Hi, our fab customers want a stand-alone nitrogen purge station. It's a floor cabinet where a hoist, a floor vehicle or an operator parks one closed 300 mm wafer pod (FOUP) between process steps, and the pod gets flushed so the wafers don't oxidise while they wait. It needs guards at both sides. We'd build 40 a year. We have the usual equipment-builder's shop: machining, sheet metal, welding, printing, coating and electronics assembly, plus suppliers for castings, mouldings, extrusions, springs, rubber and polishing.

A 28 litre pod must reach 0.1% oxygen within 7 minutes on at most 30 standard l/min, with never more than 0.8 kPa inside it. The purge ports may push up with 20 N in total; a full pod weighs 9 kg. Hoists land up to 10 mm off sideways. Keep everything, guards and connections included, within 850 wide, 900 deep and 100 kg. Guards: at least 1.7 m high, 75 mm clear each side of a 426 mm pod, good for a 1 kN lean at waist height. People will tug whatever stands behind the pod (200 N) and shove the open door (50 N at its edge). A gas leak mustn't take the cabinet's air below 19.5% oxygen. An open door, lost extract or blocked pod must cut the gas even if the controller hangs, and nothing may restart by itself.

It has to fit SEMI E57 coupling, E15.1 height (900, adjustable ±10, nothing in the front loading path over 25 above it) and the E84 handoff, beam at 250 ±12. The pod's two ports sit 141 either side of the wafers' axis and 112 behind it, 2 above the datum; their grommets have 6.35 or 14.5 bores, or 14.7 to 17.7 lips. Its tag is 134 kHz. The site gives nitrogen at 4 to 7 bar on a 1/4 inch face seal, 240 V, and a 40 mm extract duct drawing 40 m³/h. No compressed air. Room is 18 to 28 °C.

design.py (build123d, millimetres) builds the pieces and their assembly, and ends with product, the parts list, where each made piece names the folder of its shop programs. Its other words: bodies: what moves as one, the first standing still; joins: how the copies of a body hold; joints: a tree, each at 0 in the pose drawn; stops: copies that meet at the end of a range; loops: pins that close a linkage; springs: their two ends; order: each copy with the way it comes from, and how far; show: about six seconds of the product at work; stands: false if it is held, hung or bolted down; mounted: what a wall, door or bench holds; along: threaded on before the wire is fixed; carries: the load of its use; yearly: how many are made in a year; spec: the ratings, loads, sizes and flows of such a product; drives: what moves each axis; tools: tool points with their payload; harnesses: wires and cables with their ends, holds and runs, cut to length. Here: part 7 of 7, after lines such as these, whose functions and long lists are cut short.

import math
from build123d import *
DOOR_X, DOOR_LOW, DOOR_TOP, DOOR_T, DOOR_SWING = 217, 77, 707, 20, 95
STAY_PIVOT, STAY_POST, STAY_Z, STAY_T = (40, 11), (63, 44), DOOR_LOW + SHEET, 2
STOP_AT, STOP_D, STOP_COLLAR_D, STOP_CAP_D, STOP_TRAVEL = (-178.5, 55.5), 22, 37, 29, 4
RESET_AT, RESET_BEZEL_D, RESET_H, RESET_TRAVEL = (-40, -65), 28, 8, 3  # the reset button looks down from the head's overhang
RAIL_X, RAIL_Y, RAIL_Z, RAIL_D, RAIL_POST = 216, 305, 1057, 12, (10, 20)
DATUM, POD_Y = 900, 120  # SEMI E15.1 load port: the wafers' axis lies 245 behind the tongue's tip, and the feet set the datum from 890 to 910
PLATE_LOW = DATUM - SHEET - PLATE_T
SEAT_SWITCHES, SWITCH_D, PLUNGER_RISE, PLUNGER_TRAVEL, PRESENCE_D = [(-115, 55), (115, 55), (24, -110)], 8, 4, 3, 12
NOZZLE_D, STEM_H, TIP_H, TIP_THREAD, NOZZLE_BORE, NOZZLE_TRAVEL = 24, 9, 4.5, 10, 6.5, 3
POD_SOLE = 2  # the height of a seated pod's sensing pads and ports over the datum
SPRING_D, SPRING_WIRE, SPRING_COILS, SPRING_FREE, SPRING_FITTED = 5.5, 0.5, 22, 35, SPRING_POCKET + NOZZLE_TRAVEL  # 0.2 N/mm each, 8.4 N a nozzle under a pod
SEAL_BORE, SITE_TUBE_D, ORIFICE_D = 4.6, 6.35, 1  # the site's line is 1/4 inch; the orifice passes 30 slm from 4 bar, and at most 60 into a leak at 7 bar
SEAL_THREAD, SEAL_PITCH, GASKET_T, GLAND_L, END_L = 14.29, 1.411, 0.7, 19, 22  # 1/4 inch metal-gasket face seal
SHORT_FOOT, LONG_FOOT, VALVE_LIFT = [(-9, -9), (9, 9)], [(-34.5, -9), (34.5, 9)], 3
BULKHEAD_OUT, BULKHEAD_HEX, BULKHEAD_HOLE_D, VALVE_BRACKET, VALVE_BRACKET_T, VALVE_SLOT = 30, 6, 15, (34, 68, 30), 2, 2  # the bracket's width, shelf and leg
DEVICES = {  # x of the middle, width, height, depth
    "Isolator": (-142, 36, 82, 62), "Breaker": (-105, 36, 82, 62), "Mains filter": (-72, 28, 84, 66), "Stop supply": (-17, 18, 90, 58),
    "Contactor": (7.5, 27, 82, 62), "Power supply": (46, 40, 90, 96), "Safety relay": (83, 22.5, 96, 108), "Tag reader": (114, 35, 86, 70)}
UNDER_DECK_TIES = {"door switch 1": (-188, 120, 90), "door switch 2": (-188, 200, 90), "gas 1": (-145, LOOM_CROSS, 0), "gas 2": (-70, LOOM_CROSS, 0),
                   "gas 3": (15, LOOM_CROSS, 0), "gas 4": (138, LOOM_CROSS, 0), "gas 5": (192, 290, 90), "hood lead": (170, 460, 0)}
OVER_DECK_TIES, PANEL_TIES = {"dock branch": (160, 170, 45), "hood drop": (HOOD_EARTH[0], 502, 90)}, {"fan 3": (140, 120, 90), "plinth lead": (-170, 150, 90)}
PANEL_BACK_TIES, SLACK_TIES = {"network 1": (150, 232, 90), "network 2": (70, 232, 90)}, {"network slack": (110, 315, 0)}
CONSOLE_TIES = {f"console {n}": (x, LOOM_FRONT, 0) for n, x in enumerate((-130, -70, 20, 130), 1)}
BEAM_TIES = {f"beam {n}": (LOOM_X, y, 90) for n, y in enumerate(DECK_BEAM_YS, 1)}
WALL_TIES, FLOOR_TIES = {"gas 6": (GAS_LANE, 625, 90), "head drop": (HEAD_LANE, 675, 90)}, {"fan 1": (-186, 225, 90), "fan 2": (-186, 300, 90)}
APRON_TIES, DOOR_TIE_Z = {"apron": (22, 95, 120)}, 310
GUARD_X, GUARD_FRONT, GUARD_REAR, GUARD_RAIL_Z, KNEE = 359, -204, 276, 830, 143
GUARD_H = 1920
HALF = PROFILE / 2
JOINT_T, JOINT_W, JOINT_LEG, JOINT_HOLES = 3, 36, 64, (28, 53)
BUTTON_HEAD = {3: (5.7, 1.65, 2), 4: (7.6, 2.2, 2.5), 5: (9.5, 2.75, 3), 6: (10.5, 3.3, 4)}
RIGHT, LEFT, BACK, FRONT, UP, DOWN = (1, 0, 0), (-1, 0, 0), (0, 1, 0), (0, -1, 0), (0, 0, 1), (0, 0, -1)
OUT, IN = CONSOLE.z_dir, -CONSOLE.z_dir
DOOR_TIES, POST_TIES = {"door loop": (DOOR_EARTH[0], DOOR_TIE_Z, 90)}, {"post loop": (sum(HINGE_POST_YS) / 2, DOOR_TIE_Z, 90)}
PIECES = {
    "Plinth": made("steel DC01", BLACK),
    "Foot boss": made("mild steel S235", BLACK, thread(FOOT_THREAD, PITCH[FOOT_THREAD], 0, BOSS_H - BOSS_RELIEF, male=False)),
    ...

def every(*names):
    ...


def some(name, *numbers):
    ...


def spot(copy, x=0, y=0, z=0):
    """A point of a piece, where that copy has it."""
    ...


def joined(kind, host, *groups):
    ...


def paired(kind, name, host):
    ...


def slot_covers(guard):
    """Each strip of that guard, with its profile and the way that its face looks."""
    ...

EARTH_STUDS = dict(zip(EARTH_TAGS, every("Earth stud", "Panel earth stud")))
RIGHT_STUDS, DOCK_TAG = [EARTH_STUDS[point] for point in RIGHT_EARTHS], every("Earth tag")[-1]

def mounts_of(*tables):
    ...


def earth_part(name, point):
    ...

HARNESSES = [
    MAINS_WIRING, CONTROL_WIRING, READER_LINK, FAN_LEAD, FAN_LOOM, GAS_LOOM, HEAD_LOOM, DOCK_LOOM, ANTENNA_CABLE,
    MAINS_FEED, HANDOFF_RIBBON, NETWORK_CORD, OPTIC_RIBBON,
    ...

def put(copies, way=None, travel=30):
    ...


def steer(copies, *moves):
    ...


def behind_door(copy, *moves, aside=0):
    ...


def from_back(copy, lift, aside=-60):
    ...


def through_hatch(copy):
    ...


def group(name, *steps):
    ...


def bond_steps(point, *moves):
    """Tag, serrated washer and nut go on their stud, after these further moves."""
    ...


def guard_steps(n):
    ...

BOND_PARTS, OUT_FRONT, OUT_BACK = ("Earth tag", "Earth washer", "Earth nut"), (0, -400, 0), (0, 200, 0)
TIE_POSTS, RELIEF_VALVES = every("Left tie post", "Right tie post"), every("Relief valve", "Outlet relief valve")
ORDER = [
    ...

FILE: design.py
    *bond_steps("wall to rear panel", (-120, 0, 0), OUT_BACK),
    put("Duct lid-1", FRONT, 400), steer("Duct lid-2", (0, -140, 0), (0, 0, 100), OUT_FRONT),
    group("door", put("Door-1"), group("stiffener", put("Door stiffener-1"), put(every("Fork clinch nut"), FRONT)), put("@stiffener", BACK),
          put([*every("Window stud"), EARTH_STUDS["door"], *mounts_of(DOOR_TIES)], BACK),
          put("Window-1", BACK), put(every("Window washer"), BACK), put(every("Window nut"), BACK), *bond_steps("door"),
          put(["Lock housing-1", "Lock plug-1"], FRONT, 40), put("Lock nut-1", BACK), put("Door clinch nut-1", DOWN),
          *[put([f"Hinge leaf-{n}", f"Hinge fork-{n}"], BACK) for n in (1, 2)], put(every("Fork screw"), BACK)),
    put("@door", FRONT, 90), *[behind_door(copy, (-30, 0, 0), aside=-6) for copy in every("Hinge screw")],
    *[from_back(copy, (0, 0, 25), -78) for copy in ["Stay spacer-1", *some("Stay washer", 1, 2), "Door stay-1", *some("Stay washer", 3, 4),
                                                    *every("Wave washer", "Stay bush")]],
    behind_door("Stay pivot screw-1", (0, 0, 25), (20, 20, 0), (0, 0, 225)), behind_door("Stay post screw-1", (0, 0, 250)),
    *[from_back(copy, (0, 40, 0)) for copy in every("Lock cam", "Cam screw")],
    *[behind_door(earth_part(name, "wall to door"), (-30, 0, 0)) for name in BOND_PARTS],
    *[behind_door(copy, (0, 0, 130)) for name in ("Foot anchor", "Plinth plug") for copy in some(name, 1, 3)],
    *[through_hatch(copy) for name in ("Foot anchor", "Plinth plug") for copy in some(name, 2, 4)],
    put("Door pull-1", FRONT), put("Rear hatch-1", BACK), put(every("Hatch screw"), BACK),
    put("Seal gasket-12", BACK), put("Site gland-1", BACK), put("Gland nut-8", BACK, 40),
    guard_steps(1), put("@guard 1", LEFT), guard_steps(2), put("@guard 2", RIGHT), put(every("Guard tie"), BACK, 320),
    put(some("Tie screw", 1, 4), LEFT, 25), put(some("Tie screw", 2, 3), RIGHT, 25),
    *[steer(some(name, *numbers), (0, 0, 70), (side * 60, 0, 0)) for side, numbers in ((-1, (1, 2)), (1, (3, 4))) for name in ("Anchor washer", "Anchor bolt")],
    put("Stylus-1", UP, 40),
]


def slide(name, copy, axis, reach, **more):
    return {"name": name, "type": "slide", "on": "frame", "moves": name, "at": spot(copy), "axis": list(axis), "range": reach} | more


def hinge(name, copy, axis, on="frame", **more):
    return {"name": name, "type": "hinge", "on": on, "moves": name, "at": spot(copy), "axis": list(axis)} | more


TIP_RISE = PLATE_LOW + STEM_H + TIP_H - DATUM
POD_SEATED = {f"nozzle {n}": POD_SOLE - TIP_RISE for n in (1, 2)} | {f"seat {n}": POD_SOLE - PLUNGER_RISE for n in (1, 2, 3)}
GAS_ON = {"inlet valve": VALVE_LIFT, "purge valve": VALVE_LIFT}

product = {
    "name": "FOUP nitrogen purge station",
    "yearly": 40,
    "pieces": {name: piece if "bought" in piece else {"folder": name.lower().replace(" ", "_")} | piece for name, piece in PIECES.items()},
    "bodies": {
        "frame": ["Plinth-1"],
        "door": every("Door", "Door stiffener", "Hinge fork", "Fork clinch nut", "Fork screw", "Window", "Window stud", "Window washer", "Window nut", "Door pull", "Lock housing", "Lock nut")
        + [EARTH_STUDS["door"], *[earth_part(name, "door") for name in BOND_PARTS], *mounts_of(DOOR_TIES)]
        + ["Door clinch nut-1", "Stay bush-1", "Stay pivot screw-1", "Stay washer-1", "Stay washer-3", "Wave washer-1"],
        "stay": ["Door stay-1"],
        "lock": every("Lock plug", "Lock cam", "Cam screw"),
        **{f"nozzle {n}": [f"{name}-{n}" for name in ("Nozzle body", "Nozzle tip", "Tip seal", "Tip O-ring", "Nozzle elbow")] + [RELIEF_VALVES[n - 1]] for n in (1, 2)},
        **{f"seat {n}": [f"Seat plunger-{n}"] for n in (1, 2, 3)},
        **{f"roller {n}": [f"Guide roller-{n}"] for n in (1, 2)},
        "stop": ["Stop button-1"], "reset": ["Reset button-1"], "hand valve": ["Hand valve handle-1"], "regulator": ["Regulator knob-1"],
        "inlet valve": ["Inlet valve plunger-1"], "purge valve": ["Purge valve plunger-1"], "fan": ["Fan rotor-1"],
    },
    "joins": [
        # TIG seams, ground flush, on head and dock; TIG stitches and discharge-welded studs on the other sheet metal; orbital butt welds on the gas lines
        *joined("weld", "Plinth-1", every("Foot boss", "Cross member")), *joined("weld", "Hood-1", every("Cheek"), [EARTH_STUDS["hood"]]),
        *joined("weld", "Cross member-1", some("Foot boss", 1, 3)), *joined("weld", "Cross member-2", some("Foot boss", 2, 4)),
        *[[post, boss, "weld"] for post, boss in zip(TIE_POSTS, every("Tie boss"))], *paired("weld", "Extract collar", "Extract socket"),
        *joined("weld", "Door-1", every("Door stiffener", "Window stud")), ["Door stiffener-1", EARTH_STUDS["door"], "weld"], *joined("weld", "Rear panel-1", every("Extract collar", "Vent bracket", "Valve bracket")),
        *joined("weld", "Left side-1", ["Door strike-1", "Panel rail-1", "Left tie post-1", EARTH_STUDS["left wall"]]),
        *joined("weld", "Right side-1", ["Panel rail-2", "Right tie post-1", "Hinge post-1"], RIGHT_STUDS),
        *joined("weld", "Dock cover-1", every("Dock fascia", "Dock cheek")), *joined("weld", "Dock fascia-1", every("Dock cheek")),
        *joined("weld", "Inlet line-1", some("Gland", 1, 2)), *joined("weld", "Regulated line-1", some("Gland", 3, 4)),
        *joined("weld", "Metered line-1", some("Gland", 5, 6)), *joined("weld", "Manifold-1", ["Gland-7"]),
        *joined("weld", "Flow restrictor-1", every("Inlet bulkhead", "Inlet valve")),
        *joined("press", "Plinth-1", every("Plinth clinch nut", "Fan clinch nut", "Floor stud"), ["Panel earth stud-3"]),
        *joined("press", "Lintel-1", some("Top clinch nut", 7, 8)),
        *joined("press", "Left side-1", some("Top clinch nut", 1, 2, 3), some("Rear clinch nut", 1, 2, 3)),
        *joined("press", "Right side-1", some("Top clinch nut", 4, 5, 6), some("Rear clinch nut", 4, 5, 6), every("Wall stud")),
        *joined("press", "Panel rail-1", some("Rail clinch nut", 1, 2, 3, 4)), *joined("press", "Panel rail-2", some("Rail clinch nut", 5, 6, 7, 8)),
        *joined("press", "Hood-1", every("Hood clinch nut", "Lamp standoff")), *joined("press", "Hinge post-1", every("Hinge clinch nut")),
        *joined("press", "Antenna housing-1", every("Antenna insert")),  # knurled and melted in
        *joined("press", "Rear panel-1", every("Hatch clinch nut"), ["Panel earth stud-2"]),
        *joined("press", "Power panel-1", every("Controller standoff", "Panel clinch nut"), ["Panel earth stud-1"]), *joined("press", "Lamp baffle-1", every("Light pipe")),
        *joined("press", "Door stiffener-1", every("Fork clinch nut")), *joined("press", "Deck-1", every("Deck clinch nut"), some("Panel earth stud", 4, 5)),
        *joined("press", "Gas panel-1", every("Riser clinch nut")), *paired("press", "Rail dowel", "Rail post"), *paired("press", "Tip seal", "Nozzle tip"),
        *[[cap, post, "press"] for cap, post in zip(every("End cap"), every("Front post", "Rear post", "Floor rail"))],
        *paired("snap", "Post gasket", "Rear post"), *paired("snap", "Rail gasket", "Top rail"),
        *paired("clamp", "Post gasket", "Pane"), *paired("clamp", "Rail gasket", "Pane"), *paired("clamp", "Edge trim", "Pane"),
        *paired("glue", "Touch screen", "Touch panel"), *paired("rests", "Stylus", "Stylus holder"), *paired("snap", "Wall duct lid", "Wall duct"),
        *paired("glue", "Lamp plate", "Hood"), *paired("glue", "Antenna coil", "Antenna housing"), *joined("glue", "Cheek-2", ["Stylus holder-1"]),
        *paired("snap", "Door pull", "Door"), *paired("snap", "Duct lid", "Wire duct"), *paired("snap", "Floor duct lid", "Floor duct"),
        *joined("glue", "Deck-1", every("Wire saddle"), mounts_of(CONSOLE_TIES)), *joined("glue", "Optic stand-1", ["Ribbon clamp-5"]),
        *joined("glue", "Plinth-1", mounts_of(FLOOR_TIES), some("Ribbon clamp", 1, 2, 3, 4)), *joined("glue", "Right side-1", mounts_of(WALL_TIES)),
        *[[beam, mount, "glue"] for beam, mount in zip(every("Deck beam"), mounts_of(BEAM_TIES))], *joined("glue", "Dock cover-1", mounts_of(APRON_TIES)),
        *joined("glue", "Door stiffener-1", mounts_of(DOOR_TIES)), *joined("glue", "Hinge post-1", mounts_of(POST_TIES)),
        *joined("glue", "Power panel-1", mounts_of(SLACK_TIES)),
        *paired("glue", "Lintel seal", "Lintel"), *paired("glue", "Strike seal", "Door strike"),
        *[[strip, profile, "snap"] for guard in (1, 2) for strip, profile, _ in slot_covers(guard)],
        *joined("snap", "Deck-1", ["Grommet-4"], mounts_of(UNDER_DECK_TIES, OVER_DECK_TIES)), *paired("clamp", "Inlet boot", "Mains inlet"),
        *joined("press", "Terminal bridge-1", some("Terminal", 5, 6)),
        *joined("snap", "Power panel-1", ["Grommet-1"], mounts_of(PANEL_TIES, PANEL_BACK_TIES)),
        *joined("snap", "Gas panel-1", some("Grommet", 2, 3)), *joined("snap", "Plinth-1", every("Plinth plug")),
        *joined("snap", "DIN rail-1", every(*DEVICES, "Earth terminal", "Terminal", "End stop")),
    ],
    "joints": [
        hinge("door", "Hinge leaf-1", UP, range=[0, DOOR_SWING], after={"lock": 90}, holds_by=["Stay washer-4", "Door stay-1"]),
        hinge("stay", "Door stay-1", UP, "door"),
        hinge("lock", "Lock plug-1", FRONT, "door", range=[0, 90], holds_by=["Lock housing-1", "Lock plug-1"]),
        *[slide(f"nozzle {n}", f"Nozzle body-{n}", UP, [-NOZZLE_TRAVEL, 0]) for n in (1, 2)],
        *[slide(f"seat {n}", f"Seat plunger-{n}", UP, [-PLUNGER_TRAVEL, 0], holds_by=[f"Seat switch-{n}", f"Seat plunger-{n}"]) for n in (1, 2, 3)],
        *[hinge(f"roller {n}", f"Guide roller-{n}", RIGHT) for n in (1, 2)],
        slide("stop", "Stop button-1", OUT, [-STOP_TRAVEL, 0], holds_by=["Stop switch-1", "Stop button-1"]),
        slide("reset", "Reset button-1", DOWN, [-RESET_TRAVEL, 0], holds_by=["Reset switch-1", "Reset button-1"]),
        hinge("hand valve", "Hand valve-1", BACK, range=[0, 90], holds_by=["Hand valve-1", "Hand valve handle-1"]),
        hinge("regulator", "Regulator-1", BACK, holds_by=["Regulator-1", "Regulator knob-1"]),  # it stops after a few turns
        slide("inlet valve", "Inlet valve-1", UP, [0, VALVE_LIFT]),
        slide("purge valve", "Purge valve-1", FRONT, [0, VALVE_LIFT]),
        hinge("fan", "Fan rotor-1", UP),
    ],
    "stops": [
        {"joint": "door", "at": 0, "between": ["Door-1", "Strike seal-1"]},
        {"joint": "door", "at": DOOR_SWING, "between": ["Door stay-1", "Stay bush-2"]},
        *[{"joint": f"nozzle {n}", "at": 0, "between": [f"Nozzle body-{n}", "Dock plate-1"]} for n in (1, 2)],
        *[{"joint": f"nozzle {n}", "at": -NOZZLE_TRAVEL, "between": [f"Nozzle body-{n}", f"Nozzle screw-{3 * n}"]} for n in (1, 2)],
    ],
    "loops": [{"type": "slot", "between": ["stay", "frame"], "at": spot("Stay bush-2", z=1), "axis": UP,
               "along": list((Vector(STAY_POST) - Vector(STAY_PIVOT)).normalized())}],

    "springs": [{"copy": copy, "from": ["frame", spot(copy)], "to": [f"nozzle {k // 3 + 1}", spot(copy, z=SPRING_FITTED)]}
                for k, copy in enumerate(every("Nozzle spring"))],
    "drives": [{"joint": "inlet valve", "by": ["Inlet valve-1", "Inlet valve plunger-1"], "rated": 8, "peak": 11, "speed": 75},
               {"joint": "purge valve", "by": ["Purge valve-1", "Purge valve plunger-1"], "rated": 10, "peak": 15, "speed": 75},
               {"joint": "fan", "by": ["Fan frame-1", "Fan rotor-1"], "rated": 0.002, "peak": 0.004, "speed": 14400}],
    "tools": [{"on": "Dock plate-1", "at": [0, POD_Y, DATUM], "payload_kg": 9}],  # a pod with 25 wafers
    "carries": [{"on": every("Pod pin"), "newtons": 90}],
    "stands": False,  # the guards and the cabinet's feet are bolted to the raised floor
    "mounted": every("Floor rail", "Levelling foot", "Anchor bolt", "Foot anchor"),
    "harnesses": HARNESSES,
    "order": ORDER,
    "show": [
        {"move": {"roller 1": 180, "roller 2": 180}, "seconds": 0.6},
        {"move": POD_SEATED, "seconds": 0.5},
        {"move": GAS_ON, "seconds": 0.3},
        {"light": True, "seconds": 0.6},
        {"move": {"stop": -STOP_TRAVEL, "inlet valve": 0, "purge valve": 0}, "seconds": 0.3},
        {"move": {"lock": 90}, "seconds": 0.3},
        {"move": {"door": DOOR_SWING, "fan": 720}, "seconds": 1.2},
        {"move": {"hand valve": 90, "regulator": 120, "fan": 1440}, "seconds": 1.2, "steady": True},
        {"move": {"door": 0, "fan": 2160}, "seconds": 1},
        {"move": dict.fromkeys([*POD_SEATED, "lock", "stop"], 0), "seconds": 0.5},
        {"move": {"reset": -RESET_TRAVEL}, "seconds": 0.2},
        {"move": {"reset": 0}, "seconds": 0.2},
    ],
    "spec": {
        "size": [2 * (GUARD_X + HALF + JOINT_T + BUTTON_HEAD[6][1]), None, GUARD_H],
        "grams": 72000,
        "volts": 240, "watts": 48, "wafer": 300, "bar": 7, "meets": ["N2"], "range_c": [18, 28],
        "wetted": every("Flow restrictor", "Inlet line", "Regulated line", "Metered line", "Manifold", "Exhaust block", "Nozzle body", "Nozzle tip", "Tip seal"),
        "mates": [["Dock cover-1", "load port", [0, POD_Y, DATUM], UP], ["Inlet bulkhead-1", "face seal 1/4 male", spot("Inlet bulkhead-1", z=BULKHEAD_OUT), BACK],
                  ["Site gland-1", "weld end 6.35", spot("Site gland-1", z=-GLAND_L), BACK]],
        "loads": [{"in": "Inlet line-1", "bar": 7}, {"on": "Guide bar-1", "newtons": 200, "way": FRONT, "at": [0, RAIL_Y, RAIL_Z]},
                  {"on": "Rear post-1", "newtons": 1000, "way": RIGHT, "at": [-GUARD_X, GUARD_REAR, GUARD_RAIL_Z]}],
        "flows": [{"of": "nitrogen", "bar": 1.72, "in": spot("Inlet valve-1", -20), "out": spot("Nozzle tip-1"), "bore": 3,
                   "open": GAS_ON, "shut": GAS_ON | {"purge valve": 0}},
                  {"of": "nitrogen", "bar": 7, "in": spot("Inlet bulkhead-1", z=BULKHEAD_OUT - 2), "out": spot("Inlet valve-1", 30), "bore": ORIFICE_D,
                   "open": {"inlet valve": VALVE_LIFT}, "shut": {"inlet valve": 0}},
                  {"of": "nitrogen", "bar": 1.72, "in": spot("Purge valve-1", -30), "out": spot("Tube connector-1"), "bore": 3,
                   "open": {"purge valve": VALVE_LIFT}, "shut": {"purge valve": 0}},
                  {"of": "nitrogen", "bar": 0.02, "in": spot("Nozzle tip-2"), "out": spot("Exhaust bulkhead-1", z=-2), "bore": 4.5}],
    },
}
